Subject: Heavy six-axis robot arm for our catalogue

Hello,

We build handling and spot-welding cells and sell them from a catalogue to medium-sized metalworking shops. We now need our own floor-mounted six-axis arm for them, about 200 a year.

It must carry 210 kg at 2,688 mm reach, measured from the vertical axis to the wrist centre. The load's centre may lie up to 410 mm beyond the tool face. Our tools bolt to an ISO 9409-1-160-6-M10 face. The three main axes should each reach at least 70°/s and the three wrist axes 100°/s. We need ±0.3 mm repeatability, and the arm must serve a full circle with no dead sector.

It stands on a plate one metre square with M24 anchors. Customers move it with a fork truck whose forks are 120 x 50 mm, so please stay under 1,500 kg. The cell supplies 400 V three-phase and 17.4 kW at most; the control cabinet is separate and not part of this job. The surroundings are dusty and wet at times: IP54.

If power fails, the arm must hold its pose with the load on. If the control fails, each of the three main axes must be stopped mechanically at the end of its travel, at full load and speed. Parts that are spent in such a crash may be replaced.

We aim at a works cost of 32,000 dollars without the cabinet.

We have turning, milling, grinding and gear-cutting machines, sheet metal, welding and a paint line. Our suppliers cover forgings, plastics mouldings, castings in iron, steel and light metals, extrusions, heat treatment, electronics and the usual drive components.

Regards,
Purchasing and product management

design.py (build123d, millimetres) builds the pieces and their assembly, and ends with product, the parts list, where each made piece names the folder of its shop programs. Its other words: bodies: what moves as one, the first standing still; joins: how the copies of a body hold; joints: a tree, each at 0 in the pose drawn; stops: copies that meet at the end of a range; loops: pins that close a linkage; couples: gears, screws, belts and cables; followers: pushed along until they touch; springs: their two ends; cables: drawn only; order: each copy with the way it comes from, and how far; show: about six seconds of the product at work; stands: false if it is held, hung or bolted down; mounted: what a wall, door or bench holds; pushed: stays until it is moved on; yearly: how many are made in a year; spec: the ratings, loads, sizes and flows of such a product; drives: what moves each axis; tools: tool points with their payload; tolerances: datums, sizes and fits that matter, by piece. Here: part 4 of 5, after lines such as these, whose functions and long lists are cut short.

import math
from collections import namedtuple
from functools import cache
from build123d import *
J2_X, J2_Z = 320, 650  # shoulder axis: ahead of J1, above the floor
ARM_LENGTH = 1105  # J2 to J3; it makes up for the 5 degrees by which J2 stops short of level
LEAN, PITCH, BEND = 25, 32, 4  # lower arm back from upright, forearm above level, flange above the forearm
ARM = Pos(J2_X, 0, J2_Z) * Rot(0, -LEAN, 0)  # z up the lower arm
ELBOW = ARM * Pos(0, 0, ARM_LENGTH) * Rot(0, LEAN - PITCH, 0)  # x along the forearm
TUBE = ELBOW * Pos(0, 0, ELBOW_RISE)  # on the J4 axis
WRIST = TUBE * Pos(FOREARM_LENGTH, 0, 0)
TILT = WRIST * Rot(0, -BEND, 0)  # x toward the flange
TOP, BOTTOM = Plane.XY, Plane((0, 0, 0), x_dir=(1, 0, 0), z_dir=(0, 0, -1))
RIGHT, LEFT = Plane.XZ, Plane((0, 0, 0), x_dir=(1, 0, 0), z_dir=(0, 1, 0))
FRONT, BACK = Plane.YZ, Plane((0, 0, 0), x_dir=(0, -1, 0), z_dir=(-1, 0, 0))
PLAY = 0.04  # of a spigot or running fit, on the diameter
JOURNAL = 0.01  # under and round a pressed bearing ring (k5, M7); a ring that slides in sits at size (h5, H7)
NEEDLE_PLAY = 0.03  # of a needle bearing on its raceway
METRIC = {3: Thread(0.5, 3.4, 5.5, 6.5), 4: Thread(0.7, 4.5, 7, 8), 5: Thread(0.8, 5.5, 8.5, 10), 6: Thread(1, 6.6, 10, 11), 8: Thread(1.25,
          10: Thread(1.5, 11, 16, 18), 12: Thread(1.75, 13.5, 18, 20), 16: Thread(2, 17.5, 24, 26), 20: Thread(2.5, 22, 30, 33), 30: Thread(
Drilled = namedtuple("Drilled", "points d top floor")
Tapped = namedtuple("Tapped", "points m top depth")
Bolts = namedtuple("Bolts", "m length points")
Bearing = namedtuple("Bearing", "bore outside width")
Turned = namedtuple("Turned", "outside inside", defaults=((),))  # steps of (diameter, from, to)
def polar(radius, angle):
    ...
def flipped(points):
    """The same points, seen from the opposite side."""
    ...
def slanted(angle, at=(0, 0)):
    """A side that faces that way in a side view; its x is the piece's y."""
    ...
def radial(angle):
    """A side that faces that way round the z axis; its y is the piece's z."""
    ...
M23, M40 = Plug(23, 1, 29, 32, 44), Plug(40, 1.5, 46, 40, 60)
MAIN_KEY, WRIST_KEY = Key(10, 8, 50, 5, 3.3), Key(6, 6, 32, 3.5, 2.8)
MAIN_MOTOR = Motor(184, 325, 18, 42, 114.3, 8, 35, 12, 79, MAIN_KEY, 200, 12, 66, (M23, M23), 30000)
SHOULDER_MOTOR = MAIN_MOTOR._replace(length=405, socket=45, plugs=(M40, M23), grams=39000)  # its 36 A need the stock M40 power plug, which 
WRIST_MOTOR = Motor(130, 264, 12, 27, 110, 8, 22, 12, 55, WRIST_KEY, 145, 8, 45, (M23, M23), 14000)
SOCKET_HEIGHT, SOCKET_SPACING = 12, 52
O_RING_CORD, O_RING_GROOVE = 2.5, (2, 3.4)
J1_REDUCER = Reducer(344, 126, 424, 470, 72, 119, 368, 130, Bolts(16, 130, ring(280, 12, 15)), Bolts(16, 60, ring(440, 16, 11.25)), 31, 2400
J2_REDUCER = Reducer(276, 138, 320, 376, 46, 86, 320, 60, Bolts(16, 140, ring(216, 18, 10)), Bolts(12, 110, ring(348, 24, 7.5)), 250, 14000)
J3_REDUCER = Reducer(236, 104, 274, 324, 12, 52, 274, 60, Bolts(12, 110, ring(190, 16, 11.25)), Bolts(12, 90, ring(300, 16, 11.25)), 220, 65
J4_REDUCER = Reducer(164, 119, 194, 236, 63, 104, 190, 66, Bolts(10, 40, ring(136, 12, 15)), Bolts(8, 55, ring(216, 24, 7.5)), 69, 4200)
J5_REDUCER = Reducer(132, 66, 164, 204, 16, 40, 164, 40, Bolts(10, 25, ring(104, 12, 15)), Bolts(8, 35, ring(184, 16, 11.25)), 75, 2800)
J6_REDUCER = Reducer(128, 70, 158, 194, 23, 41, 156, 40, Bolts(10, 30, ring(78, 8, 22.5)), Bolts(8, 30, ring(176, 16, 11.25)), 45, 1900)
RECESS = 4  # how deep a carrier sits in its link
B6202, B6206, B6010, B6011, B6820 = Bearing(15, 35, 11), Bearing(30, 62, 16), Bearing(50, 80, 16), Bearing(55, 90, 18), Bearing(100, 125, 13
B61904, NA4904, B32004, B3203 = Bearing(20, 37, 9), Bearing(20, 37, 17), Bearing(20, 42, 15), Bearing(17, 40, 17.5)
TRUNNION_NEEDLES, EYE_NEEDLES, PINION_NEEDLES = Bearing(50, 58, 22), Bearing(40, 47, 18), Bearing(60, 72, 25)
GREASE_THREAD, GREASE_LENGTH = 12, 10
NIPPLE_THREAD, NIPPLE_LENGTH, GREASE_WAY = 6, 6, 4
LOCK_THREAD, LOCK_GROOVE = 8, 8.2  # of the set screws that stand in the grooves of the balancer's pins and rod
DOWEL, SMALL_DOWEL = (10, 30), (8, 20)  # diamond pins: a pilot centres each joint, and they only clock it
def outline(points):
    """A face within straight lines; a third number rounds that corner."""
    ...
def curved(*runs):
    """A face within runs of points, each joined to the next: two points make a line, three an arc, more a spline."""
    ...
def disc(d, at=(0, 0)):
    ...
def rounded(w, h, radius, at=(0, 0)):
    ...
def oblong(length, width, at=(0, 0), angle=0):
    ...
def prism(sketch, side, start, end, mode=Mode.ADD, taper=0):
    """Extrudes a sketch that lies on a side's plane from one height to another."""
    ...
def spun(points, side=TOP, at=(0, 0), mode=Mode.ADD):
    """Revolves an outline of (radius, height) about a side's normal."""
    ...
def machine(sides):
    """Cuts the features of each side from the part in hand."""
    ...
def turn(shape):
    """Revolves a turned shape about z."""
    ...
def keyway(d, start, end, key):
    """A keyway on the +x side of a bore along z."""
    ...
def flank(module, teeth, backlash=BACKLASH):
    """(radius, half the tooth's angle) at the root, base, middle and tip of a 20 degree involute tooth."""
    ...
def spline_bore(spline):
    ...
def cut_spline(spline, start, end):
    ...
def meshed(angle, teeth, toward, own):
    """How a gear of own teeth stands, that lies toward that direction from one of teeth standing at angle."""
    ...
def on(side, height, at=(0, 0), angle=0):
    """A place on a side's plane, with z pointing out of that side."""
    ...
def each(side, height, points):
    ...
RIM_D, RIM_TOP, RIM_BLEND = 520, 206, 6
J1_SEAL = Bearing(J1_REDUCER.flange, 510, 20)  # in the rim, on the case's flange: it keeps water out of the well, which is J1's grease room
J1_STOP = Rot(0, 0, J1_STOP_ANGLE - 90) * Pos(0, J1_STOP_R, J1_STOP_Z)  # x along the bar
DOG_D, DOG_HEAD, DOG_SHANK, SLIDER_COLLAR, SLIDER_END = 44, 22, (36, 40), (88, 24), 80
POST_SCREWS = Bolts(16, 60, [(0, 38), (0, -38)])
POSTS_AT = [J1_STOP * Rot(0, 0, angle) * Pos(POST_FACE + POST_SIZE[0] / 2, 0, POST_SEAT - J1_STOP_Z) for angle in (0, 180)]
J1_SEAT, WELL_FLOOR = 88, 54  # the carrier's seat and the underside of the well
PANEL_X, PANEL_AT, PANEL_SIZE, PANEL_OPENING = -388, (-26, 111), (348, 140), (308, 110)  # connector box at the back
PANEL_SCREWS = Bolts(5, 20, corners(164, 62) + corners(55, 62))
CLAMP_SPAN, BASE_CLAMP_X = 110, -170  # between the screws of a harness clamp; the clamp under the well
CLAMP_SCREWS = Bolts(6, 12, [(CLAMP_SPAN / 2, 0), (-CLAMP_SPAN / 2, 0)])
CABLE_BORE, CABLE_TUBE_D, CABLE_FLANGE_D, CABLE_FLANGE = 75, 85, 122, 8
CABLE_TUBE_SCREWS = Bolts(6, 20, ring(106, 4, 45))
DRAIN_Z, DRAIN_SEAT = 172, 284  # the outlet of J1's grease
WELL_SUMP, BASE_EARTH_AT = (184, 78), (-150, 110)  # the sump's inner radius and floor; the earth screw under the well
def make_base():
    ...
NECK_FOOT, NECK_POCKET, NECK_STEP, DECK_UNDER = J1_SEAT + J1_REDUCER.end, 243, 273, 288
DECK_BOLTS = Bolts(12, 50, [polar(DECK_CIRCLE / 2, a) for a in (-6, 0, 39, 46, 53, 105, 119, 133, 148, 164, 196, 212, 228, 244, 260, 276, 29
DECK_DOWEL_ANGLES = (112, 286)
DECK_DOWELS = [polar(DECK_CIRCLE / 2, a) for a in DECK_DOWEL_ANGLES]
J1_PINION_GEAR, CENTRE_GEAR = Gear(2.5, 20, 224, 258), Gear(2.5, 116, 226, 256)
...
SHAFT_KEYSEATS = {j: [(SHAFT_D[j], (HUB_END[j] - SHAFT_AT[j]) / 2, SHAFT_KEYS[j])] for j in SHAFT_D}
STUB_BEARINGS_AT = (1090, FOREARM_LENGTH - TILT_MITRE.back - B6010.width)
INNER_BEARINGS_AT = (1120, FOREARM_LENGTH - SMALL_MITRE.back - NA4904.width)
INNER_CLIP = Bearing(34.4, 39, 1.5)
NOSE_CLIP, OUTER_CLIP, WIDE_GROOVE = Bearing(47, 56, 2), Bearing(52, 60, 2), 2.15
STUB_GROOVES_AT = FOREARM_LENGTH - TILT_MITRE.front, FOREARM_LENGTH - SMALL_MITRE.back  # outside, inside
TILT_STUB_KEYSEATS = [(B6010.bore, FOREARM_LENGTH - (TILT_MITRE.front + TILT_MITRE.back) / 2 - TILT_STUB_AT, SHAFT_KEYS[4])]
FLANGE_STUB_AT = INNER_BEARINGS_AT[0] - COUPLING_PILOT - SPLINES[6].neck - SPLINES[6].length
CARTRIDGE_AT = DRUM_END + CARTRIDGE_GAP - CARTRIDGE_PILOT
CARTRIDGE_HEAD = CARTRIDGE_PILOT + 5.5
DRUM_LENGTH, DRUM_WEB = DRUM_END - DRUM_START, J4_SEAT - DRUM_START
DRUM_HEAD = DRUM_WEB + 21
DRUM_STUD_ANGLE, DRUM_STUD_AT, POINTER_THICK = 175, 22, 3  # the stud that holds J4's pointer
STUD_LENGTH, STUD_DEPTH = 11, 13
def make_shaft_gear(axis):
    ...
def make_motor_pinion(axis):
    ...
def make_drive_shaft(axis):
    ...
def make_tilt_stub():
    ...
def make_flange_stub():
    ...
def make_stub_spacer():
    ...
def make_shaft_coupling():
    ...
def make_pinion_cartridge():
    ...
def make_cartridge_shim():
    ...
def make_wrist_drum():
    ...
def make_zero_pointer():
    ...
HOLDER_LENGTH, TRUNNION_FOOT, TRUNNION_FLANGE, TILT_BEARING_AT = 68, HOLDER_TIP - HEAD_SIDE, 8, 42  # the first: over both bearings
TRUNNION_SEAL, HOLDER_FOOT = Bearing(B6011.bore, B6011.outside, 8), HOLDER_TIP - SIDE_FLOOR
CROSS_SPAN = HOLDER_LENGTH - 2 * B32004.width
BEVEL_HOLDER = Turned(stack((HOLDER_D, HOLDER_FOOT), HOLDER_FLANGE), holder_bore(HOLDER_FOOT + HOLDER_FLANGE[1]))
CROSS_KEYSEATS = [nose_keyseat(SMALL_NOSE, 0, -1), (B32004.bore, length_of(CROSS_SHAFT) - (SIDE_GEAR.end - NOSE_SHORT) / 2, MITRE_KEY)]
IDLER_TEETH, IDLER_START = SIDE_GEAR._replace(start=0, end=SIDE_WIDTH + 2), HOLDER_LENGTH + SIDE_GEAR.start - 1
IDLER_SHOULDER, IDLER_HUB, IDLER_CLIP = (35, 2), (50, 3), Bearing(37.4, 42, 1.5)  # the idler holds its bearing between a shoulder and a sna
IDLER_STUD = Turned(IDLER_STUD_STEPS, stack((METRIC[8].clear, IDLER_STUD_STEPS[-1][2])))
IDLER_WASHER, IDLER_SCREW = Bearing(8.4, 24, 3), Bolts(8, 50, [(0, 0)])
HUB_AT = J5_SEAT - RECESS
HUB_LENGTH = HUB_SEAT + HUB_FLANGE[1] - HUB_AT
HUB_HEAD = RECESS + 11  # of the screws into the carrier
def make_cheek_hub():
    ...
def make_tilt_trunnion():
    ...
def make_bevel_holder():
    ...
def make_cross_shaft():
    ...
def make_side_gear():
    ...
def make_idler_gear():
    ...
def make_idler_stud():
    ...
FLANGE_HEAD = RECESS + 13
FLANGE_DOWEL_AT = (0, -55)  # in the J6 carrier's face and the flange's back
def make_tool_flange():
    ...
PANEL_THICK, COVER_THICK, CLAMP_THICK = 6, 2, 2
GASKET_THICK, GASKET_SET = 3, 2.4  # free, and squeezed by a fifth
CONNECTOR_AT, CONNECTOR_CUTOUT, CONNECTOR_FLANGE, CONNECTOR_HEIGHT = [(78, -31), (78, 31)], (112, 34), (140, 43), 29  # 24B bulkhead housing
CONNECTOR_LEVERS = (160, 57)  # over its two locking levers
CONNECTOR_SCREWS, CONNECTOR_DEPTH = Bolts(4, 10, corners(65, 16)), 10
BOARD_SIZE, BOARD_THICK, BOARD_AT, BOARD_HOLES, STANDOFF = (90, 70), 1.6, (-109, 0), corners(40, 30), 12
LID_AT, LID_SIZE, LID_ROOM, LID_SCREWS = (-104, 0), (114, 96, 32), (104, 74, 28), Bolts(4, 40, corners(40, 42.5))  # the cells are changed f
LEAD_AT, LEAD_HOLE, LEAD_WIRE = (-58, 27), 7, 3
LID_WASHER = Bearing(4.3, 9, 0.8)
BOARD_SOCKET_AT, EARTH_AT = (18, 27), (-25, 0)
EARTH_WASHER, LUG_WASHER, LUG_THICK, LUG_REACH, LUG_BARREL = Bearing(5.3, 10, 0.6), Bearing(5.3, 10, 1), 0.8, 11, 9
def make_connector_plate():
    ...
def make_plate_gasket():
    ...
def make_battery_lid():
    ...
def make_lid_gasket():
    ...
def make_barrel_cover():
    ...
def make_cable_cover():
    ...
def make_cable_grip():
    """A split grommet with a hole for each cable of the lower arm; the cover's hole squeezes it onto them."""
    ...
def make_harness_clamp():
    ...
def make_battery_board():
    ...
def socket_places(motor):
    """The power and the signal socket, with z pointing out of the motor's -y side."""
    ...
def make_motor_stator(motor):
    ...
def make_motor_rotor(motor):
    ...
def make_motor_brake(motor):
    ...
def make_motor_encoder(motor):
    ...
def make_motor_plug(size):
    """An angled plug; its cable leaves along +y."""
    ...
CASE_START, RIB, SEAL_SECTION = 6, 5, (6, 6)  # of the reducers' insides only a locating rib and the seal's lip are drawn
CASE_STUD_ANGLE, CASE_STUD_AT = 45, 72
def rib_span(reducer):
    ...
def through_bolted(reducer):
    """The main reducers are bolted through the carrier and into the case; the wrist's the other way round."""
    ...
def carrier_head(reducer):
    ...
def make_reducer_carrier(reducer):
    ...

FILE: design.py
def make_reducer_case(reducer):
    r, (low, high), bolts = reducer, rib_span(reducer), reducer.case_bolts
    bore, sealed = r.hub + 2 * PLAY, CASE_START + SEAL_SECTION[1]
    mouth = [(bore, CASE_START, low + 0.05)] if r is J1_REDUCER else [(r.hub + 2 * SEAL_SECTION[0], CASE_START, sealed), (bore, sealed, low + 0.05)]
    with BuildPart() as case:
        turn(Turned(((r.body, CASE_START, r.start), (r.flange, r.start, r.end), (r.pilot, r.end, r.length)),
                    (*mouth, (bore - 2 * RIB, low + 0.05, high - 0.05), (bore, high - 0.05, r.length))))
        holes = Drilled(bolts.points, bolts.m if through_bolted(r) else METRIC[bolts.m].clear, r.end, r.start)
        machine([(TOP, [holes])])
        if r is J4_REDUCER:
            machine([(radial(CASE_STUD_ANGLE), [Tapped([(0, CASE_STUD_AT)], 6, r.flange / 2, STUD_DEPTH)])])
    return case.part


def input_body(reducer, *beyond, end=None):
    """The part of an input shaft that runs in the carrier, and the steps that follow it."""
    d, length, end = reducer.bore - 2 * PLAY, reducer.length, end or reducer.length + 1
    return ((d, 0.32 * length, 0.45 * length), (d + 6, 0.45 * length, 0.55 * length), (d, 0.55 * length, end), *stack(*beyond, start=end))


def make_turning_input():
    top = J1_INPUT_TOP - J1_SEAT
    steps = input_body(J1_REDUCER, (160, top - J1_REDUCER.length - 1), J1_INPUT_PILOT)
    return turned_piece(Turned(steps, ((CABLE_TUBE_D + 4, steps[0][1], steps[-1][2]),)), sides=[(TOP, [Drilled(CENTRE_BOLTS.points, 8, top, J1_REDUCER.length + 1)])])


def make_coaxial_input(reducer, motor_seat):
    """The input gear of J2 and J3, keyed on the motor's shaft."""
    top, floor = motor_seat - MAIN_MOTOR.shoulder, motor_seat - MAIN_MOTOR.tip - 2
    with BuildPart() as sleeve:
        turn(Turned(input_body(reducer, (reducer.bore - 4, top - reducer.length - 1))))
        prism(disc(MAIN_MOTOR.shaft), TOP, floor, top, Mode.SUBTRACT)
        keyway(MAIN_MOTOR.shaft, floor, top, MAIN_KEY)
    return sleeve.part


def make_roll_input():
    steps, spline = input_body(J4_REDUCER), SHAFT_SPLINES[4]
    floor = J4_SEAT - SHAFT_END[4] - 2
    mouth = floor + SPLINES[4].length + SPLINES[4].neck
    with BuildPart() as sleeve:
        turn(Turned(steps, ((42, steps[0][1], floor), (spline_bore(spline), floor, mouth), (J4_SHAFT_SEAL.bore, mouth, steps[-1][2]))))
        cut_spline(spline, floor, mouth)
    return sleeve.part


def make_mitre_input(reducer, apex, nose):
    """An input shaft that ends in the seat of a mitre gear; apex: of the gear, from the output face."""
    shape = Turned(input_body(reducer, (nose.d + JOURNAL, nose_length(nose)), end=apex - nose.mitre.back))
    return turned_piece(shape, [nose_keyseat(nose, length_of(shape))], [nose_hole(nose, length_of(shape))])


@cache
def make_mitre_gear(mitre, bore, key):
    """A straight mitre gear with its apex at the origin and a tooth on +x."""
    m, r, slope = mitre.module, mitre.module * mitre.teeth / 2, math.sqrt(0.5)
    inner, virtual, end = 1 - mitre.face * slope / r, mitre.teeth / slope, mitre.back - mitre.shim
    tip, root, back = [(r + slope * h, r - slope * h) for h in (m, -1.6 * m, -2.2 * m)]
    side = [polar(radius, 180 / virtual - half) for radius, half in flank(m, virtual)]
    gap = curved([(side[0][0], -side[0][1]), side[0]], side[1:], [(side[-1][0] + m, 0)], [(x, -y) for x, y in side[:0:-1]])
    heel = Plane((0, 0, 2 * r), x_dir=(slope, 0, -slope), z_dir=(slope, 0, slope)) * gap
    with BuildPart() as space:
        loft([scale(heel, k, about=(0, 0, 0), mode=Mode.PRIVATE) for k in (0.9 * inner, 1.05)], ruled=True)
    with BuildPart() as gear:
        spun([(bore / 2, mitre.front), (inner * root[0], mitre.front), (inner * tip[0], inner * tip[1]), tip, back, (mitre.hub / 2, back[1]), (mitre.hub / 2, end), (bore / 2, end)])
        add([Rot(0, 0, (k + 0.5) * 360 / mitre.teeth) * space.part for k in range(mitre.teeth)], mode=Mode.SUBTRACT)
        keyway(bore, 0, mitre.back, key)
    return gear.part


# ---------------------------------------------------------------- standard parts
@cache
def make_cap_screw(m, length):
    with BuildPart() as screw:
        head = METRIC[m].head / 2
        spun([(0, -length), (m / 2 - 0.5, -length), (m / 2, 0.5 - length), (m / 2, 0), (head, 0), (head, 0.9 * m), (head - 0.1 * m, m), (0, m)])
        with BuildSketch(Plane.XY.offset(m)):
            RegularPolygon({3: 2.5, 4: 3, 5: 4, 6: 5, 8: 6, 10: 8, 12: 10, 16: 14, 20: 17}[m] / 2, 6, major_radius=False)
        extrude(amount=-0.55 * m, mode=Mode.SUBTRACT)
    return screw.part


def make_set_screw(m, length):
    with BuildPart() as screw:
        turn(Turned(stack((m, length), start=-length)))
        with BuildSketch():
            RegularPolygon(m / 4, 6, major_radius=False)
        extrude(amount=-0.6 * m, mode=Mode.SUBTRACT)
    return screw.part


def make_ring(size):
    """A washer, bush or lip seal."""
    with BuildPart() as part:
        prism(disc(size.outside) - disc(size.bore), TOP, 0, size.width)
    return part.part


def make_shim(size):
    return make_ring(size._replace(bore=size.bore + 2 * PLAY))


def make_needles(size):
    return make_ring(size._replace(bore=size.bore + NEEDLE_PLAY))


def make_circlip(size):
    with BuildPart() as clip:
        prism(disc(size.outside) - disc(size.bore) - outline([(0, 0), polar(size.outside, -12), polar(size.outside, 12)]), TOP, 0, size.width)
    return clip.part


def race_d(size):
    return size.bore + 0.32 * (size.outside - size.bore)


def make_inner_ring(size):
    return make_ring(size._replace(outside=race_d(size)))


def make_outer_ring(size):
    """With its balls and seals."""
    race, rim, r = race_d(size) / 2 + 0.02, (size.bore + 0.75 * (size.outside - size.bore)) / 2, size.outside / 2
    with BuildPart() as part:
        spun([(race, 0.3), (rim, 0.3), (rim, 0), (r, 0), (r, size.width), (rim, size.width), (rim, size.width - 0.3), (race, size.width - 0.3)])
    return part.part


def make_oil_seal(reducer):
    return make_ring(Bearing(reducer.hub, reducer.hub + 2 * SEAL_SECTION[0], SEAL_SECTION[1]))


def make_o_ring(motor):
    with BuildPart() as seal:
        Torus(motor.pilot / 2 - O_RING_GROOVE[0] + O_RING_CORD / 2, O_RING_CORD / 2)
    return seal.part


@cache
def make_key(key):
    """Lies in a keyseat on the +x side, with its floor on x = 0."""
    with BuildPart() as part:
        prism(oblong(key.length, key.width, angle=90), FRONT, 0, key.height)
    return part.part


def keyed(place, seats):
    """The keys of a shaft at that place, one in each keyseat."""
    return [place * Pos(d / 2 - key.depth, 0, middle) * make_key(key) for d, middle, key in seats]


def make_dowel(d, length):
    with BuildPart() as pin:
        Cylinder(d / 2, length, align=(Align.CENTER, Align.CENTER, Align.MIN))
        chamfer(pin.edges().filter_by(GeomType.CIRCLE), d / 10)
    return pin.part


def make_diamond_pin(d, length):
    """Its lower half is pressed in; the upper half bears on two narrow lands, and gives way along x."""
    flank_points = [(d / 10, -d / 2), (d / 3, 0), (d / 10, d / 2)]
    head = disc(d - PLAY / 2) & outline(flank_points + [(-x, -y) for x, y in flank_points])
    with BuildPart() as pin:
        add(make_dowel(d, length))
        prism(disc(2 * d) - head, TOP, length / 2, length, Mode.SUBTRACT)
    return pin.part


def make_grease_plug():
    with BuildPart() as plug:
        turn(Turned(stack((GREASE_THREAD, GREASE_LENGTH), start=-GREASE_LENGTH)))
        with BuildSketch():
            RegularPolygon(3, 6, major_radius=False)
        extrude(amount=-5, mode=Mode.SUBTRACT)
    return plug.part


def make_grease_nipple():
    with BuildPart() as nipple:
        with BuildSketch():
            RegularPolygon(3.5, 6, major_radius=False)
        extrude(amount=3)
        prism(disc(NIPPLE_THREAD), TOP, -NIPPLE_LENGTH, 0)
        spun([(0, -NIPPLE_LENGTH), (1, -NIPPLE_LENGTH), (1, 1.5), (2.5, 3), (0, 3)], mode=Mode.SUBTRACT)
    return nipple.part


def make_zero_stud():
    return turned_piece(Turned(stack((6, STUD_LENGTH), (15.6, 13), start=-STUD_LENGTH)))


def make_piston_nut():
    with BuildPart() as nut:
        with BuildSketch():
            RegularPolygon(23, 6, major_radius=False)
            Circle(ROD_THREAD / 2, mode=Mode.SUBTRACT)
        extrude(amount=NUT_HEIGHT)
    return nut.part


def make_grommet(hole, bore, sheet, lip):
    return turned_piece(Turned(stack((hole + lip, 2), (hole, sheet), (hole + 2 * lip, 2), start=-2), stack((bore, sheet + 4), start=-2)))


def make_connector():
    with BuildPart() as housing:
        with BuildSketch():
            RectangleRounded(*CONNECTOR_FLANGE, 3)
            with Locations(*CONNECTOR_SCREWS.points):
                Circle(METRIC[4].clear / 2, mode=Mode.SUBTRACT)
        extrude(amount=4)
        prism(rounded(120, CONNECTOR_FLANGE[1] - 1, 4), TOP, 4, CONNECTOR_HEIGHT)
        for way in (1, -1):
            prism(rounded(34, CONNECTOR_LEVERS[1], 6, (way * (CONNECTOR_LEVERS[0] / 2 - 17), 0)) - rounded(16, 46, 2, (way * (CONNECTOR_LEVERS[0] / 2 - 12), 0)), TOP, 12, 24)
        prism(rounded(112, 35, 2), TOP, 14, CONNECTOR_HEIGHT, Mode.SUBTRACT)
        prism(rounded(CONNECTOR_CUTOUT[0] - 2, CONNECTOR_CUTOUT[1] - 2, 2), TOP, 0, -CONNECTOR_DEPTH)
    return housing.part


def make_earth_lug():
    with BuildPart() as lug:
        prism(disc(EARTH_WASHER.outside) + rounded(6, 12, 1, (0, -6)) - disc(EARTH_WASHER.bore), TOP, 0, LUG_THICK)
        prism(disc(5, (0, -LUG_REACH)), TOP, 0, LUG_BARREL)
    return lug.part


def make_standoff():
    return make_ring(Bearing(3, 4.2, STANDOFF))


# ---------------------------------------------------------------- where the pieces sit
FLOOR = Location()
REDUCERS = {1: J1_REDUCER, 2: J2_REDUCER, 3: J3_REDUCER, 4: J4_REDUCER, 5: J5_REDUCER, 6: J6_REDUCER}
CASE_AT = {1: on(TOP, J1_SEAT), 2: on(LEFT, J2_SEAT, (J2_X, -J2_Z)), 3: ELBOW * on(LEFT, J3_SEAT),
           4: TUBE * on(BACK, -J4_SEAT), 5: WRIST * on(RIGHT, -J5_SEAT), 6: TILT * on(BACK, -J6_SEAT)}
CARRIER_AT = CASE_AT | {2: ARM * on(LEFT, J2_SEAT), 3: ARM * on(LEFT, J3_SEAT, (0, -ARM_LENGTH)), 5: TILT * on(RIGHT, -J5_SEAT)}
MOTORS = {1: MAIN_MOTOR, 2: SHOULDER_MOTOR, 3: MAIN_MOTOR, 4: WRIST_MOTOR, 5: WRIST_MOTOR, 6: WRIST_MOTOR}
MOTOR_TURN = {4: 0, 5: 90, 6: 90}  # so that a finger reaches the sockets
MOTOR_AT = {1: on(BOTTOM, -J1_MOTOR_SEAT, flipped([J1_MOTOR_AT])[0]), 2: on(RIGHT, -J2_MOTOR_SEAT, (J2_X, J2_Z)), 3: ELBOW * on(RIGHT, -J3_MOTOR_SEAT),
            **{j: TUBE * on(FRONT, BOX_BACK, at, MOTOR_TURN[j]) for j, at in WRIST_MOTORS.items()}}
J1_PINION_TURN = meshed(0, CENTRE_GEAR.teeth, J1_MOTOR_ANGLE, J1_PINION_GEAR.teeth)
ROTOR_AT = MOTOR_AT | {1: MOTOR_AT[1] * Rot(0, 0, -J1_PINION_TURN),
                       **{j: TUBE * on(FRONT, BOX_BACK, at, meshed(0, WRIST_GEAR_TEETH[j], WRIST_MOTOR_ANGLES[j], WRIST_PINION_TEETH[j])) for j, at in WRIST_MOTORS.items()}}
PLUG_AT = {j: [MOTOR_AT[j] * place * Rot(0, 0, 180 * (j in WRIST_MOTORS)) for place in socket_places(motor)] for j, motor in MOTORS.items()}
MAIN_AXES, WRIST_AXES = (1, 3), tuple(WRIST_MOTORS)
M23_AXES = MAIN_AXES + WRIST_AXES

# teeth of the wrist's mitre and side gears stand in each other's gaps
HALF_TOOTH = {mitre: 180 / mitre.teeth for mitre in (TILT_MITRE, SMALL_MITRE)}
IDLER_TURN = meshed(HALF_TOOTH[SMALL_MITRE] - BEND, SIDE_GEAR.teeth, 0, SIDE_GEAR.teeth)
BEVEL_TURN = meshed(IDLER_TURN, SIDE_GEAR.teeth, 0, SIDE_GEAR.teeth)
APEX = [WRIST * on(RIGHT, 0, angle=HALF_TOOTH[SMALL_MITRE]), TILT * on(RIGHT, 0, (BEVEL_X, 0), BEVEL_TURN)]  # of the two cross shafts
SHAFT_APEX, J5_APEX = WRIST * on(BACK, 0, angle=180), WRIST * on(LEFT, 0, angle=HALF_TOOTH[TILT_MITRE])
J6_APEX = TILT * Pos(BEVEL_X, 0, 0) * on(FRONT, 0, angle=HALF_TOOTH[SMALL_MITRE] - BEVEL_TURN)
J5_INPUT_AT, J6_INPUT_AT = J5_APEX * Pos(0, 0, J5_SEAT) * Rot(180, 0, 0), J6_APEX * Pos(0, 0, J6_SEAT - BEVEL_X) * Rot(180, 0, 0)
CROSS_AT = [apex * Pos(0, 0, SMALL_MITRE.front + NOSE_SHORT) for apex in APEX]
HOLDER_AT = [WRIST * on(RIGHT, -HOLDER_TIP), TILT * on(RIGHT, -HOLDER_TIP, (BEVEL_X, 0))]
IDLER_AT = TILT * on(RIGHT, IDLER_START + IDLER_SHOULDER[1] - HOLDER_TIP, (IDLER_X, 0), IDLER_TURN)  # under its bearing


def along(s):
    """A place on the forearm's axis."""
    return TUBE * on(FRONT, s)


def up(place, height):
    return place * Pos(0, 0, height)


def gear_face(apex, mitre):
    """The front of a mitre gear, with z pointing at its apex."""
    return up(apex, mitre.front) * Rot(180, 0, 0)


SMALL_APEXES, WHEEL_FACE = [SHAFT_APEX, *APEX, J6_APEX], gear_face(J5_APEX, TILT_WHEEL)
GEAR_FACES = [gear_face(apex, SMALL_MITRE) for apex in SMALL_APEXES] + [up(apex, HOLDER_LENGTH - HOLDER_TIP + SIDE_GEAR.end) for apex in APEX]

# bearings with two rings: size, and of each its place, what the inner ring sits on, what the outer ring sits in
BEARINGS = {
    "Centre bearing": (B6820, [(on(TOP, J1_BEARING_AT), "Centre gear-1", "Turntable-1")]),
    "Shaft bearing": (B6010, [(along(J4_BEARING_AT), "J4 shaft-1", "Forearm-1"), *[(along(s), "Tilt stub-1", "Pinion cartridge-1") for s in STUB_BEARINGS_AT]]),
    "Gear bearing": (B6206, [(along(NESTED_AT[4]), "J5 shaft-1", "J4 gear-1")]),
    "Trunnion bearing": (B6011, [(up(HOLDER_AT[0], TILT_BEARING_AT), "Tilt trunnion-1", "Tilt housing-1")]),
    "Small bearing": (B6202, [(along(NESTED_AT[5]), "J6 shaft-1", "J5 gear-1")]),
    "Stub bearing": (B61904, [(along(INNER_BEARINGS_AT[0]), "Flange stub-1", "Tilt stub-1")]),
    "Nose bearing": (NA4904, [(along(INNER_BEARINGS_AT[1]), "Flange stub-1", "Tilt stub-1")]),
    "Cross bearing": (B32004, [(up(HOLDER_AT[k], z), f"Cross shaft-{k + 1}", holder) for k, holder in enumerate(("Tilt trunnion-1", "Bevel holder-1")) for z in (0, HOLDER_LENGTH - B32004.width)]),
    "Idler bearing": (B3203, [(IDLER_AT, "Idler stud-1", "Idler gear-1")]),
}


def inner_rings(name):
    size, seats = BEARINGS[name]
    return [place * make_inner_ring(size) for place, *_ in seats]


def outer_rings(name):
    size, seats = BEARINGS[name]
    return [place * make_outer_ring(size) for place, *_ in seats]


PANEL = on(BACK, -PANEL_X, PANEL_AT)
PANEL_FACE = GASKET_SET + PANEL_THICK
BOARD, LID = PANEL * on(TOP, GASKET_SET + STANDOFF, BOARD_AT), PANEL * on(TOP, PANEL_FACE + GASKET_SET, LID_AT)
BACK_COVER, EYE_AT = BALANCER * on(BACK, -BARREL_BACK), BALANCER * Pos(ROD_REACH, 0, 0)
BUFFERS_AT = {axis: [ARM * seat.location for seat in buffer_seats(lug)] for axis, lug in ARM_LUGS.items()}
PIVOT_PINS_AT = [Pos(PIVOT) * on(side, HORN_GAP + HORN_THICK - PIN_LENGTH) for side in (RIGHT, LEFT)]
PIVOT_LOCKS_AT = [on(BACK, PIVOT_PIN_D / 2 - 3 + PIVOT_LOCK - PIVOT_X, (-y, PIVOT_Z)) for y in HORN_MIDDLES]
ROD_PIN_LOCK_AT = ARM * on(slanted(180, CRANK), ROD_PIN_D[0] / 2 - 3 + ROD_PIN_LOCK, (LOBE_MIDDLE, 0))
EYE_LOCK_PLACE = EYE_AT * on(LEFT, ROD_GROOVE_D / 2 + EYE_LOCK, (EYE_LOCK_AT - EYE_LENGTH, 0))

GLAND_PLACE = BALANCER * on(FRONT, GLAND_AT)
GLAND_PLUG_AT = GLAND_PLACE * on(BACK, GLAND_D / 2 - 0.5, (0, GLAND_WAY_AT))
GUIDE_LOCK_PLACE = GLAND_PLACE * on(BACK, GUIDE_GROOVE[0] / 2 + GUIDE_LOCK[1], (0, GUIDE_LOCK_AT))
NIPPLES_AT = [*[up(place, PIN_NIPPLE_SEAT) for place in PIVOT_PINS_AT], up(EYE_AT, EYE_NIPPLE_SEAT), GLAND_PLACE * on(TOP, GLAND_LENGTH, GLAND_NIPPLE_AT)]
HUB = TILT * on(LEFT, HUB_AT)
COVER_AT = [ARM * on(LEFT, ARM_COVER_SEAT, at) for at in flipped(ARM_WINDOWS)]
GRIPS_AT = [up(place, COVER_THICK / 2) * Rot(turn_over, 0, 0) for place, turn_over in zip(COVER_AT, (180, 0))]  # z along the cables
CLAMP_AT = [on(BACK, -LEG_X, (-CLAMP_RIB_AT[0], CLAMP_RIB_AT[1])), ELBOW * on(BACK, -ELBOW_CLAMP_X, (-ELBOW_CLAMP_Y, 0), 90), on(BOTTOM, -WELL_FLOOR, (BASE_CLAMP_X, 0), 90)]
BOARD_SCREWS, EARTH_SCREW = Bolts(3, 6, BOARD_HOLES), Bolts(5, 8, [(0, 0)])
EARTHS = [PANEL * on(BOTTOM, -GASKET_SET, flipped([EARTH_AT])[0]), on(BOTTOM, -WELL_FLOOR, flipped([BASE_EARTH_AT])[0]), ARM * on(LEFT, ARM_EARTH_SEAT, flipped([ARM_EARTH_AT])[0])]
GREASE_AT = [on(FRONT, DRAIN_SEAT, (0, DRAIN_Z)), on(TOP, TUB_FLOOR, J1_GREASE_AT), *each(LEFT, UPRIGHT_BACK, flipped(J2_GREASE_AT)), *[ELBOW * on(LEFT, HOOD_FLOOR, at) for at in J3_GREASE_AT],
             ELBOW * on(TOP, BOX_TOP, BOX_GREASE_AT), TUBE * on(BOTTOM, J4_GREASE_SEAT, J4_GREASE_AT), WRIST * on(RIGHT, -WRIST_BOSS[2], WRIST_BOSS[:2]),
             TILT * on(TOP, TILT_GREASE_SEAT, TILT_GREASE_AT), ELBOW * on(FRONT, BOX_DRAIN_SEAT, BOX_DRAIN_AT), TUBE * on(TOP, J4_GREASE_SEAT, J4_GREASE_AT),
             WRIST * on(BOTTOM, J5_OUTLET_SEAT, J5_OUTLET_AT), TILT * on(TOP, SIDE_OUTLET_SEAT, SIDE_OUTLET_AT)]
DRUM_AT = TUBE * on(FRONT, DRUM_START)
RETAINER_AT = TUBE * on(BACK, -J4_BEARING_AT)
POINTER_AT = DRUM_AT * on(radial(DRUM_STUD_ANGLE), DRUM_D / 2, (0, DRUM_STUD_AT))
ZERO_STUDS_AT = [CASE_AT[4] * on(radial(CASE_STUD_ANGLE), J4_REDUCER.flange / 2, (0, CASE_STUD_AT)), up(POINTER_AT, POINTER_THICK)]
LINK_DOWELS_AT = [up(place, -SMALL_DOWEL[1] / 2) for place in (TUBE * on(FRONT, FOREARM_SEAT, FOREARM_DOWEL_AT), DRUM_AT * on(TOP, DRUM_LENGTH, WRIST_DOWEL_AT), CARRIER_AT[6] * on(BOTTOM, 0, FLANGE_DOWEL_AT, 90))]
O_RING_AT = 2 + O_RING_GROOVE[1] / 2
MARK = (8, 12)
MARKS_AT = [*each(RIGHT, CLAMP_PAD_HEIGHT - HORN_FACE - MARK[1], [(x, CLAMP_PAD_Z) for x in CLAMP_PADS]), ARM * on(RIGHT, -WEB_FACE - MARK[1], ZERO_MARK)]
SPRINGS_AT = BALANCER * on(FRONT, PISTON_AT + PISTON_PLATE)
SPRING_SEATS = {"Outer spring": (OUTER_SPRING, SPRINGS_AT), "Inner spring": (INNER_SPRING, up(SPRINGS_AT, OUTER_PILOT[1]))}

# cap screws of class 12.9, set with thread locker: pattern, and the places (z out of the work) at which it stands
SCREWS = {
    "Tube screw": (CABLE_TUBE_SCREWS, [on(TOP, J1_SEAT)]),
    **{f"J{j} carrier screw": (r.hub_bolts, [up(CARRIER_AT[j], carrier_head(r))]) for j, r in REDUCERS.items() if through_bolted(r)},
    "J4 carrier screw": (J4_REDUCER.hub_bolts, [up(DRUM_AT, DRUM_HEAD)]),
    "J5 carrier screw": (J5_REDUCER.hub_bolts, [up(HUB, HUB_HEAD)]),
    "J6 carrier screw": (J6_REDUCER.hub_bolts, [TILT * on(FRONT, J6_SEAT - RECESS + FLANGE_HEAD)]),
    "J1 case screw": (NECK_BOLTS, [on(TOP, NECK_POCKET)]),
    "J2 case screw": (J2_REDUCER.case_bolts, [up(CASE_AT[2], J2_CASE_HEAD - J2_SEAT)]),
    "J3 case screw": (J3_REDUCER.case_bolts, [up(CASE_AT[3], J3_CASE_HEAD - J3_SEAT)]),
    **{f"J{j} case screw": (REDUCERS[j].case_bolts, [CASE_AT[j] * on(BOTTOM, -REDUCERS[j].start)]) for j in WRIST_AXES},
    **{f"J{j} motor screw": (WRIST_MOTOR_BOLTS if j in WRIST_AXES else MAIN_MOTOR_BOLTS, [MOTOR_AT[j] * on(BOTTOM, motor.flange)]) for j, motor in MOTORS.items()},
    "Centre gear screw": (CENTRE_BOLTS, [on(TOP, CENTRE_GEAR.end)]),
    "Draw bolt": (J1_DRAW_BOLT, [Pos(J1_MOTOR_AT) * on(BOTTOM, -J1_PINION_GEAR.start - J1_PINION.inside[0][2])]),
    "Deck screw": (DECK_BOLTS, [on(TOP, DECK_HEAD)]),
    "Guard screw": (GUARD_SCREWS, [on(TOP, TUB_FLOOR + GUARD_THICK)]),
    "Post screw": (POST_SCREWS, [up(place, POST_HEAD) for place in POSTS_AT]),
    "Dog screw": (DOG_SCREW, [on(TOP, DOG_BOSS_TOP, DOG_AT)]),
    "Buffer screw": (BUFFER_SCREW, [up(place, BUFFER_FLOOR) for places in BUFFERS_AT.values() for place in places]),
    "Cap screw": (CAP_SCREWS, [BALANCER * on(FRONT, CAP_HEAD)]),
    "Gland screw": (GLAND_SCREWS, [BALANCER * on(FRONT, GLAND_AT + GLAND_HEAD)]),
    "Forearm screw": (FOREARM_BOLTS, [along(FOREARM_HEAD)]),
    "Retainer screw": (RETAINER_SCREWS, [up(RETAINER_AT, RETAINER_WASHER.width)]),
    "Pinion screw": (PINION_SCREW, [up(ROTOR_AT[j], WRIST_MOTOR.shoulder + PINION_BORE_LENGTH + END_WASHER.width) for j in WRIST_AXES]),
    "Wrist screw": (WRIST_BOLTS, [WRIST * on(FRONT, WRIST_HEAD)]),
    "Cartridge screw": (CARTRIDGE_SCREWS, [along(CARTRIDGE_AT) * on(BOTTOM, -CARTRIDGE_HEAD)]),
    "Hub screw": (HUB_SCREWS, [up(HUB, HUB_LENGTH)]),
    "Mitre screw": (SMALL_NOSE.screw, [up(place, SMALL_NOSE.washer.width) for place in GEAR_FACES]),
    "Wheel screw": (WHEEL_NOSE.screw, [up(WHEEL_FACE, WHEEL_NOSE.washer.width)]),
    "Barrel cover screw": (BACK_COVER_SCREWS, [up(BACK_COVER, COVER_THICK)]),
    "Lid screw": (LID_SCREWS, [up(LID, LID_SIZE[2] + LID_WASHER.width)]),
    "Trunnion screw": (TRUNNION_SCREWS, [up(HOLDER_AT[0], TRUNNION_FOOT + TRUNNION_FLANGE)]),
    "Holder screw": (HOLDER_SCREWS, [up(HOLDER_AT[1], length_of(BEVEL_HOLDER))]),
    "Idler screw": (IDLER_SCREW, [up(IDLER_AT, B3203.width + IDLER_WASHER.width)]),
    "Wrist cover screw": (COVER_SCREWS, [TILT * on(RIGHT, COVER_HEAD)]),
    "Cable cover screw": (ARM_COVER_SCREWS, [up(place, COVER_THICK) for place in COVER_AT]),
    "Clamp screw": (CLAMP_SCREWS, [up(place, CLAMP_THICK) for place in CLAMP_AT]),
    "Plate screw": (PANEL_SCREWS, [up(PANEL, PANEL_FACE)]),
    "Connector screw": (CONNECTOR_SCREWS, [PANEL * on(TOP, PANEL_FACE + 4, at) for at in CONNECTOR_AT]),
    "Board screw": (BOARD_SCREWS, [up(BOARD, BOARD_THICK)]),
    "Earth screw": (EARTH_SCREW, [up(place, EARTH_WASHER.width + LUG_THICK + LUG_WASHER.width) for place in EARTHS]),
}


def screws(name):
    bolts, places = SCREWS[name]
    return [place * Pos(at) * make_cap_screw(bolts.m, bolts.length) for place in places for at in bolts.points]


def motor_key(axis):
    motor = MOTORS[axis]
    return keyed(ROTOR_AT[axis], [(motor.shaft, (motor.shoulder + motor.tip) / 2, motor.key)])[0]


if __name__ == "__main__":
    assembly = Compound(children=[
        make_base(),  # Base-1
        make_neck_ring(),  # Neck ring-1
        make_turntable(),  # Turntable-1
        ARM * make_lower_arm(),  # Lower arm-1
        ELBOW * make_elbow_housing(),  # Elbow housing-1
        TUBE * make_forearm(),  # Forearm-1
        DRUM_AT * make_wrist_drum(),  # Wrist drum-1
        WRIST * make_wrist_body(),  # Wrist body-1
        TILT * make_tilt_housing(),  # Tilt housing-1
        HUB * make_cheek_hub(),  # Cheek hub-1
        TILT * make_wrist_cover(),  # Wrist cover-1
        TILT * on(FRONT, J6_SEAT - RECESS) * make_tool_flange(),  # Tool flange-1
        BALANCER * make_balancer_barrel(),  # Balancer barrel-1
        BALANCER * make_balancer_cap(),  # Balancer cap-1
        BACK_COVER * make_barrel_cover(),  # Barrel cover-1
        GLAND_PLACE * make_gland(),  # Gland-1
        GLAND_PLUG_AT * make_set_screw(*GLAND_PLUG),  # Gland plug-1
        BALANCER * on(FRONT, GUIDE_AT) * make_guide_tube(),  # Guide tube-1
        GUIDE_LOCK_PLACE * make_set_screw(*GUIDE_LOCK),  # Guide set screw-1
        BALANCER * on(FRONT, BUSHES_AT[1] - GUIDE_CLIP.width) * make_circlip(GUIDE_CLIP),  # Guide circlip-1
        *[BALANCER * on(FRONT, x) * make_rod_bush() for x in BUSHES_AT],  # Rod bush
        BALANCER * on(FRONT, GLAND_AT + GLAND_LENGTH - WIPER.width) * make_ring(WIPER),  # Wiper-1
        BALANCER * on(FRONT, ROD_AT) * make_balancer_rod(),  # Balancer rod-1
        BALANCER * on(FRONT, PISTON_AT) * make_piston(),  # Piston-1
        BALANCER * on(FRONT, PISTON_AT - NUT_HEIGHT) * make_piston_nut(),  # Piston nut-1
        SPRINGS_AT * make_spring(OUTER_SPRING),  # Outer spring-1
        up(SPRINGS_AT, OUTER_PILOT[1]) * make_spring(INNER_SPRING),  # Inner spring-1
        EYE_AT * make_rod_eye(),  # Rod eye-1
        *[EYE_AT * on(side, EYE_NEEDLES_AT) * make_needles(EYE_NEEDLES) for side in (RIGHT, LEFT)],  # Eye bearing
        EYE_LOCK_PLACE * make_set_screw(LOCK_THREAD, EYE_LOCK),  # Eye set screw-1
        *[BALANCER * on(side, TRUNNION_FACE - TRUNNION_NEEDLES.width) * make_needles(TRUNNION_NEEDLES) for side in (RIGHT, LEFT)],  # Pivot bearing
        *[BALANCER * on(side, TRUNNION_FLOOR) * make_ring(THRUST_WASHER) for side in (RIGHT, LEFT)],  # Thrust washer
        *[place * make_trunnion_pin() for place in PIVOT_PINS_AT],  # Pivot pin
        *[place * make_set_screw(LOCK_THREAD, PIVOT_LOCK) for place in PIVOT_LOCKS_AT],  # Pivot set screw
        ARM * on(RIGHT, -LOBE_BACK, CRANK) * make_rod_pin(),  # Rod pin-1
        ROD_PIN_LOCK_AT * make_set_screw(LOCK_THREAD, ROD_PIN_LOCK),  # Rod pin set screw-1
        *[place * make_grease_nipple() for place in NIPPLES_AT],  # Grease nipple
        CARRIER_AT[1] * make_reducer_carrier(J1_REDUCER),  # J1 carrier-1
        CASE_AT[1] * make_reducer_case(J1_REDUCER),  # J1 case-1
        CASE_AT[1] * make_turning_input(),  # J1 input-1
        on(TOP, RIM_TOP - J1_SEAL.width) * make_ring(J1_SEAL),  # J1 seal-1
        CARRIER_AT[2] * make_reducer_carrier(J2_REDUCER),  # J2 carrier-1
        CASE_AT[2] * make_reducer_case(J2_REDUCER),  # J2 case-1
        CASE_AT[2] * make_coaxial_input(J2_REDUCER, J2_MOTOR_SEAT - J2_SEAT),  # J2 input-1
        up(CASE_AT[2], CASE_START) * make_oil_seal(J2_REDUCER),  # J2 seal-1
        CARRIER_AT[3] * make_reducer_carrier(J3_REDUCER),  # J3 carrier-1
        CASE_AT[3] * make_reducer_case(J3_REDUCER),  # J3 case-1
        CASE_AT[3] * make_coaxial_input(J3_REDUCER, J3_MOTOR_SEAT - J3_SEAT),  # J3 input-1
        up(CASE_AT[3], CASE_START) * make_oil_seal(J3_REDUCER),  # J3 seal-1
        CARRIER_AT[4] * make_reducer_carrier(J4_REDUCER),  # J4 carrier-1
        CASE_AT[4] * make_reducer_case(J4_REDUCER),  # J4 case-1
        CASE_AT[4] * Rot(0, 0, 180) * make_roll_input(),  # J4 input-1
        up(CASE_AT[4], CASE_START) * make_oil_seal(J4_REDUCER),  # J4 seal-1
        CARRIER_AT[5] * make_reducer_carrier(J5_REDUCER),  # J5 carrier-1
        CASE_AT[5] * make_reducer_case(J5_REDUCER),  # J5 case-1
        J5_INPUT_AT * make_mitre_input(J5_REDUCER, J5_SEAT, WHEEL_NOSE),  # J5 input-1
        up(CASE_AT[5], CASE_START) * make_oil_seal(J5_REDUCER),  # J5 seal-1
        CARRIER_AT[6] * make_reducer_carrier(J6_REDUCER),  # J6 carrier-1
        CASE_AT[6] * make_reducer_case(J6_REDUCER),  # J6 case-1
        J6_INPUT_AT * make_mitre_input(J6_REDUCER, J6_SEAT - BEVEL_X, SMALL_NOSE),  # J6 input-1
        up(CASE_AT[6], CASE_START) * make_oil_seal(J6_REDUCER),  # J6 seal-1
        *[MOTOR_AT[j] * make_motor_stator(MAIN_MOTOR) for j in MAIN_AXES],  # Main stator
        *[ROTOR_AT[j] * make_motor_rotor(MAIN_MOTOR) for j in MAIN_AXES],  # Main rotor
        *[MOTOR_AT[j] * make_motor_brake(MAIN_MOTOR) for j in MAIN_AXES],  # Main brake
        *[MOTOR_AT[j] * make_motor_encoder(MAIN_MOTOR) for j in MAIN_AXES],  # Main encoder
        MOTOR_AT[2] * make_motor_stator(SHOULDER_MOTOR),  # Shoulder stator-1
        ROTOR_AT[2] * make_motor_rotor(SHOULDER_MOTOR),  # Shoulder rotor-1
        MOTOR_AT[2] * make_motor_brake(SHOULDER_MOTOR),  # Shoulder brake-1
        MOTOR_AT[2] * make_motor_encoder(SHOULDER_MOTOR),  # Shoulder encoder-1
        *[MOTOR_AT[j] * make_motor_stator(WRIST_MOTOR) for j in WRIST_AXES],  # Wrist stator
        *[ROTOR_AT[j] * make_motor_rotor(WRIST_MOTOR) for j in WRIST_AXES],  # Wrist rotor
        *[MOTOR_AT[j] * make_motor_brake(WRIST_MOTOR) for j in WRIST_AXES],  # Wrist brake

        *[MOTOR_AT[j] * make_motor_encoder(WRIST_MOTOR) for j in WRIST_AXES],  # Wrist encoder
        *[PLUG_AT[j][0] * make_motor_plug(M23) for j in M23_AXES],  # Power plug
        PLUG_AT[2][0] * make_motor_plug(M40),  # Shoulder plug-1
        *[PLUG_AT[j][1] * make_motor_plug(M23) for j in MOTORS],  # Signal plug
        *[up(MOTOR_AT[j], O_RING_AT) * make_o_ring(MAIN_MOTOR) for j in (1, 2, 3)],  # Main motor O-ring
        *[up(MOTOR_AT[j], O_RING_AT) * make_o_ring(WRIST_MOTOR) for j in WRIST_AXES],  # Wrist motor O-ring
        *[motor_key(j) for j in (1, 2, 3)],  # Main motor key
        *[motor_key(j) for j in WRIST_AXES],  # Wrist motor key
        on(TOP, J1_SEAT - CABLE_FLANGE) * make_cable_tube(),  # Cable tube-1
        on(TOP, TUB_FLOOR - 2 - CABLE_SEAL.width) * make_ring(CABLE_SEAL),  # Tube seal-1
        on(TOP, TUB_FLOOR) * make_cable_guard(),  # Cable guard-1
        on(TOP, PINION_NEEDLES_AT, J1_MOTOR_AT) * make_needles(PINION_NEEDLES),  # Pinion bearing-1
        on(TOP, CENTRE_GEAR.start) * make_centre_gear(),  # Centre gear-1
        on(TOP, J1_PINION_GEAR.start, J1_MOTOR_AT, J1_PINION_TURN) * make_turning_pinion(),  # J1 pinion-1
        up(ROTOR_AT[4], WRIST_MOTOR.shoulder) * make_motor_pinion(4),  # J4 pinion-1
        up(ROTOR_AT[5], WRIST_MOTOR.shoulder) * make_motor_pinion(5),  # J5 pinion-1
        up(ROTOR_AT[6], WRIST_MOTOR.shoulder) * make_motor_pinion(6),  # J6 pinion-1
        *[up(ROTOR_AT[j], WRIST_MOTOR.shoulder + PINION_BORE_LENGTH) * make_ring(END_WASHER) for j in WRIST_AXES],  # End washer
        along(HUB_START[4]) * make_shaft_gear(4),  # J4 gear-1
        along(HUB_START[5]) * make_shaft_gear(5),  # J5 gear-1
        along(HUB_START[6]) * make_shaft_gear(6),  # J6 gear-1
        along(NESTED_AT[4] - GEAR_CLIPS[4].width) * make_circlip(GEAR_CLIPS[4]),  # J4 gear circlip-1
        along(NESTED_AT[5] - GEAR_CLIPS[5].width) * make_circlip(GEAR_CLIPS[5]),  # J5 gear circlip-1
        along(SHAFT_AT[4]) * make_drive_shaft(4),  # J4 shaft-1
        along(BULKHEAD[1] - J4_SHAFT_SEAL.width) * make_ring(J4_SHAFT_SEAL),  # Shaft seal-1
        *[RETAINER_AT * Pos(at) * make_ring(RETAINER_WASHER) for at in RETAINER_SCREWS.points],  # Retainer washer
        along(SHAFT_AT[5]) * make_drive_shaft(5),  # J5 shaft-1
        along(SHAFT_AT[6]) * make_drive_shaft(6),  # J6 shaft-1
        along(SHAFT_END[5] - SHAFT_BUSH.width) * make_ring(SHAFT_BUSH),  # Shaft bush-1
        *keyed(along(SHAFT_AT[4]), SHAFT_KEYSEATS[4]),  # J4 shaft key
        *keyed(along(SHAFT_AT[5]), SHAFT_KEYSEATS[5]),  # J5 shaft key
        *keyed(along(SHAFT_AT[6]), SHAFT_KEYSEATS[6]),  # J6 shaft key
        along(CARTRIDGE_AT) * make_pinion_cartridge(),  # Pinion cartridge-1
        WRIST * on(BACK, -CARTRIDGE_SEAT) * make_cartridge_shim(),  # Cartridge shim-1
        along(TILT_STUB_AT) * make_tilt_stub(),  # Tilt stub-1
        along(FLANGE_STUB_AT) * make_flange_stub(),  # Flange stub-1
        along(COUPLING_AT) * make_shaft_coupling(),  # Shaft coupling-1
        along(INNER_BEARINGS_AT[0] + B61904.width) * make_stub_spacer(),  # Stub spacer-1
        *keyed(along(TILT_STUB_AT), TILT_STUB_KEYSEATS),  # Stub key
        along(STUB_GROOVES_AT[0]) * make_circlip(NOSE_CLIP),  # Nose circlip-1
        along(STUB_GROOVES_AT[1]) * make_circlip(INNER_CLIP),  # Bore circlip-1
        SHAFT_APEX * make_mitre_gear(TILT_MITRE, B6010.bore, SHAFT_KEYS[4]),  # Tilt mitre pinion-1
        J5_APEX * make_mitre_gear(TILT_WHEEL, WHEEL_NOSE.d, WHEEL_NOSE.key),  # Tilt mitre wheel-1
        *[apex * make_mitre_gear(SMALL_MITRE, SMALL_NOSE.d, MITRE_KEY) for apex in SMALL_APEXES],  # Small mitre gear
        *[up(apex, SMALL_MITRE.back - SMALL_MITRE.shim) * make_shim(SMALL_SHIM) for apex in SMALL_APEXES],  # Mitre shim
        up(J5_APEX, TILT_WHEEL.back - TILT_WHEEL.shim) * make_shim(WHEEL_SHIM),  # Wheel shim-1
        *keyed(J5_APEX, [nose_keyseat(WHEEL_NOSE, TILT_WHEEL.back)]),  # Input key
        *[key for apex in (SHAFT_APEX, J6_APEX) for key in keyed(apex, [nose_keyseat(SMALL_NOSE, SMALL_MITRE.back)])],  # Mitre key
        *[place * make_ring(SMALL_NOSE.washer) for place in GEAR_FACES],  # Mitre washer
        WHEEL_FACE * make_ring(WHEEL_NOSE.washer),  # Wheel washer-1
        HOLDER_AT[0] * make_tilt_trunnion(),  # Tilt trunnion-1
        up(HOLDER_AT[0], TILT_BEARING_AT + B6011.width) * make_circlip(OUTER_CLIP),  # Trunnion circlip-1
        up(HOLDER_AT[0], HOLDER_FOOT - TRUNNION_SEAL.width) * make_ring(TRUNNION_SEAL),  # Trunnion seal-1
        HOLDER_AT[1] * make_bevel_holder(),  # Bevel holder-1
        *[place * make_cross_shaft() for place in CROSS_AT],  # Cross shaft
        *[up(place, B32004.width + CROSS_SPAN - SMALL_SHIM.width) * make_shim(SMALL_SHIM) for place in HOLDER_AT],  # Bearing shim
        *[key for place in CROSS_AT for key in keyed(place, CROSS_KEYSEATS)],  # Cross key
        *[up(apex, HOLDER_LENGTH - HOLDER_TIP) * make_side_gear() for apex in APEX],  # Side gear
        up(IDLER_AT, -IDLER_SHOULDER[1]) * make_idler_gear(),  # Idler gear-1
        up(IDLER_AT, B3203.width) * make_circlip(IDLER_CLIP),  # Idler circlip-1
        up(IDLER_AT, -IDLER_STUD.outside[1][2]) * make_idler_stud(),  # Idler stud-1
        up(IDLER_AT, B3203.width) * make_ring(IDLER_WASHER),  # Idler washer-1
        *inner_rings("Centre bearing"),  # Centre bearing inner
        *outer_rings("Centre bearing"),  # Centre bearing outer
        *inner_rings("Shaft bearing"),  # Shaft bearing inner
        *outer_rings("Shaft bearing"),  # Shaft bearing outer
        *inner_rings("Gear bearing"),  # Gear bearing inner
        *outer_rings("Gear bearing"),  # Gear bearing outer
        *inner_rings("Trunnion bearing"),  # Trunnion bearing inner
        *outer_rings("Trunnion bearing"),  # Trunnion bearing outer
        *inner_rings("Small bearing"),  # Small bearing inner
        *outer_rings("Small bearing"),  # Small bearing outer
        *inner_rings("Stub bearing"),  # Stub bearing inner
        *outer_rings("Stub bearing"),  # Stub bearing outer
        *inner_rings("Nose bearing"),  # Nose bearing inner
        *outer_rings("Nose bearing"),  # Nose bearing outer
        *inner_rings("Cross bearing"),  # Cross bearing inner
        *outer_rings("Cross bearing"),  # Cross bearing outer
        *inner_rings("Idler bearing"),  # Idler bearing inner
        *outer_rings("Idler bearing"),  # Idler bearing outer
        up(PANEL, (GASKET_SET - GASKET_THICK) / 2) * make_plate_gasket(),  # Plate gasket-1
        up(PANEL, GASKET_SET) * make_connector_plate(),  # Connector plate-1
        PANEL * on(TOP, PANEL_FACE, CONNECTOR_AT[0]) * make_connector(),  # Power connector-1
        PANEL * on(TOP, PANEL_FACE, CONNECTOR_AT[1]) * make_connector(),  # Signal connector-1
        *[BOARD * on(TOP, -STANDOFF, at) * make_standoff() for at in BOARD_HOLES],  # Standoff
        *[place * make_ring(EARTH_WASHER) for place in EARTHS],  # Earth lock washer
        *[up(place, EARTH_WASHER.width) * make_earth_lug() for place in EARTHS],  # Earth lug
        *[up(place, EARTH_WASHER.width + LUG_THICK) * make_ring(LUG_WASHER) for place in EARTHS],  # Lug washer
        BOARD * make_battery_board(),  # Battery board-1
        PANEL * on(TOP, GASKET_SET, LEAD_AT) * make_grommet(LEAD_HOLE, LEAD_WIRE, PANEL_THICK, 2),  # Lead grommet-1
        up(LID, -(GASKET_SET + GASKET_THICK) / 2) * make_lid_gasket(),  # Lid gasket-1
        LID * make_battery_lid(),  # Battery lid-1
        *[LID * Pos(*at, LID_SIZE[2]) * make_ring(LID_WASHER) for at in LID_SCREWS.points],  # Lid washer
        *[place * make_cable_cover() for place in COVER_AT],  # Cable cover
        *[place * make_cable_grip() for place in GRIPS_AT],  # Grommet
        *[place * make_harness_clamp() for place in CLAMP_AT],  # Harness clamp
        *[place * make_grease_plug() for place in GREASE_AT],  # Grease plug
        *[place * make_zero_stud() for place in ZERO_STUDS_AT],  # Zero stud
        POINTER_AT * make_zero_pointer(),  # Zero pointer-1
        *[place * make_dowel(*MARK) for place in MARKS_AT],  # Zero pin
        *[on(TOP, DECK_UNDER - DOWEL[1] / 2, at, angle) * make_diamond_pin(*DOWEL) for at, angle in zip(DECK_DOWELS, DECK_DOWEL_ANGLES)],  # Deck dowel
        *[place * make_diamond_pin(*SMALL_DOWEL) for place in LINK_DOWELS_AT],  # Link dowel
        *[HUB * on(TOP, HUB_LENGTH - HUB_DOWEL[1], at) * make_dowel(*HUB_DOWEL) for at in HUB_DOWELS],  # Hub dowel
        *[place * make_stop_post() for place in POSTS_AT],  # Stop post
        J1_STOP * on(FRONT, -length_of(STOP_BAR) / 2) * make_stop_bar(),  # Stop bar-1
        J1_STOP * on(FRONT, -SLIDER_LENGTH / 2) * make_stop_slider(),  # Stop slider-1
        on(TOP, DOG_SEAT - DOG_HEAD, DOG_AT) * make_stop_dog(),  # Stop dog-1
        *[place * make_buffer(ARM_LUGS[2].buffer) for place in BUFFERS_AT[2]],  # Shoulder buffer
        *[place * make_buffer(ARM_LUGS[3].buffer) for place in BUFFERS_AT[3]],  # Elbow buffer
        *screws("Tube screw"),  # Tube screw
        *screws("J1 carrier screw"),  # J1 carrier screw
        *screws("J2 carrier screw"),  # J2 carrier screw
        *screws("J3 carrier screw"),  # J3 carrier screw
        *screws("J4 carrier screw"),  # J4 carrier screw
        *screws("J5 carrier screw"),  # J5 carrier screw
        *screws("J6 carrier screw"),  # J6 carrier screw
        *screws("J1 case screw"),  # J1 case screw
        *screws("J2 case screw"),  # J2 case screw
        *screws("J3 case screw"),  # J3 case screw
        *screws("J4 case screw"),  # J4 case screw
        *screws("J5 case screw"),  # J5 case screw
        *screws("J6 case screw"),  # J6 case screw
        *screws("J1 motor screw"),  # J1 motor screw
        *screws("J2 motor screw"),  # J2 motor screw
        *screws("J3 motor screw"),  # J3 motor screw
        *screws("J4 motor screw"),  # J4 motor screw
        *screws("J5 motor screw"),  # J5 motor screw
        *screws("J6 motor screw"),  # J6 motor screw
        *screws("Centre gear screw"),  # Centre gear screw
        *screws("Draw bolt"),  # Draw bolt
        *screws("Deck screw"),  # Deck screw
        *screws("Cap screw"),  # Cap screw
        *screws("Gland screw"),  # Gland screw
        *screws("Forearm screw"),  # Forearm screw
        *screws("Retainer screw"),  # Retainer screw
        *screws("Pinion screw"),  # Pinion screw
        *screws("Wrist screw"),  # Wrist screw
        *screws("Cartridge screw"),  # Cartridge screw
        *screws("Hub screw"),  # Hub screw
        *screws("Guard screw"),  # Guard screw
        *screws("Post screw"),  # Post screw
        *screws("Dog screw"),  # Dog screw
        *screws("Buffer screw"),  # Buffer screw
        *screws("Mitre screw"),  # Mitre screw
        *screws("Wheel screw"),  # Wheel screw
        *screws("Barrel cover screw"),  # Barrel cover screw
        *screws("Lid screw"),  # Lid screw
        *screws("Trunnion screw"),  # Trunnion screw
        *screws("Holder screw"),  # Holder screw
        *screws("Idler screw"),  # Idler screw
        *screws("Wrist cover screw"),  # Wrist cover screw
        *screws("Cable cover screw"),  # Cable cover screw
        *screws("Clamp screw"),  # Clamp screw
        *screws("Plate screw"),  # Plate screw
        *screws("Connector screw"),  # Connector screw
        *screws("Board screw"),  # Board screw
        *screws("Earth screw"),  # Earth screw
    ])

# ---------------------------------------------------------------- product
ORANGE, DARK = "#e85a24 paint", "#34383c paint"
IRON, GEAR_STEEL, SHAFT_STEEL, C45 = "ductile iron", "case-hardening steel 16MnCr5", "alloy steel 42CrMo4", "steel C45"
X, Y, Z = (1, 0, 0), (0, 1, 0), (0, 0, 1)


# (rated, peak) N m at the joint, and degrees a second, at which no motor passes 3500 rpm. Reducers pass on 80%, each gear pair 98%.
# J1 to J3 are rated by their motors, with 60, 72 and 52 N m at the drives' current limits; the wrist by the moments that it allows and its own weight.
# With the payload's centre as far out as the wrist allows, the worst standing loads are 9000 N m at J2, with the balancer, 5900 N m at J3, and 1450 N m at J4 and J5.
RATINGS = {1: (4900, 8400, 100), 2: (9600, 14400, 80), 3: (6160, 9100, 95), 4: (1500, 2800, 130), 5: (1500, 2800, 120), 6: (735, 1500, 200)}
PAYLOAD, PAYLOAD_OFFSET = 210, 410


def point(place, at=(0, 0, 0)):
    return [round(c, 3) for c in (place * Pos(at)).position]


def way(place, direction=Z, sign=1):
    return [round(sign * c, 6) for c in (place * Pos(direction)).position - place.position]


def copies(name, *numbers):
    return [f"{name}-{n}" for n in numbers]


def one(*names):
    return [f"{name}-1" for name in names]


def bolted(name, place=None):
    """The copies of a set of screws, or of its share at one place."""
    bolts, places = SCREWS[name]
    count = len(bolts.points)
    return copies(name, *(range(1, count * len(places) + 1) if place is None else range(count * place + 1, count * (place + 1) + 1)))


def made(material, finish, *names):
    return {name: {"folder": name.lower().replace(" ", "_"), "material": material, "finish": finish} for name in names}


def bought(name, material="steel", finish=None, **more):
    return {"bought": name, "material": material, "finish": finish or material, **more}


def thread(male, m, start, end, at=(0, 0), place=FLOOR):
    return {"male": male, "d": m, "pitch": METRIC[m].pitch, "from": point(place, (*at, start)), "to": point(place, (*at, end))}


def plug_thread(male, plug, place=FLOOR):
    return {"male": male, "d": plug.thread, "pitch": plug.pitch, "from": point(place), "to": point(up(place, SOCKET_HEIGHT))}


def nose_thread(nose, apex):
    end = apex - nose.mitre.front - NOSE_SHORT
    return [thread(False, nose.screw.m, end, end - nose.screw.length)]


def reducer_pieces(axis, kg, finish):
    r, (rated, peak, _) = REDUCERS[axis], RATINGS[axis]
    name = f"{'hollow ' * (axis in (1, 4))}cycloidal reducer {r.flange} x {r.length}, {r.ratio}:1, to hold {rated} N m, {peak} N m at start and stop, tilting moment {r.tilt} N m"
    in_case = [thread(False, r.case_bolts.m, r.end, r.start, at) for at in r.case_bolts.points] if through_bolted(r) else []
    in_case += [thread(False, 6, r.flange / 2, r.flange / 2 - STUD_DEPTH, (0, CASE_STUD_AT), radial(CASE_STUD_ANGLE).location)] * (axis == 4)
    in_carrier = [] if through_bolted(r) else [thread(False, r.hub_bolts.m, 0, 2.4 * r.hub_bolts.m, at) for at in r.hub_bolts.points]
    in_input = {1: [thread(False, 8, J1_INPUT_TOP - J1_SEAT, r.length + 1, at) for at in CENTRE_BOLTS.points],
                5: nose_thread(WHEEL_NOSE, J5_SEAT), 6: nose_thread(SMALL_NOSE, J6_SEAT - BEVEL_X)}.get(axis, [])
    return {f"J{axis} carrier": bought(name, grams=580 * kg, threads=in_carrier), f"J{axis} case": bought(name, finish=finish, grams=360 * kg, threads=in_case),
            f"J{axis} input": bought(name, threads=in_input), f"J{axis} seal": oil_seal(J1_SEAL) if axis == 1 else bought(name, "rubber FKM", "black rubber")}
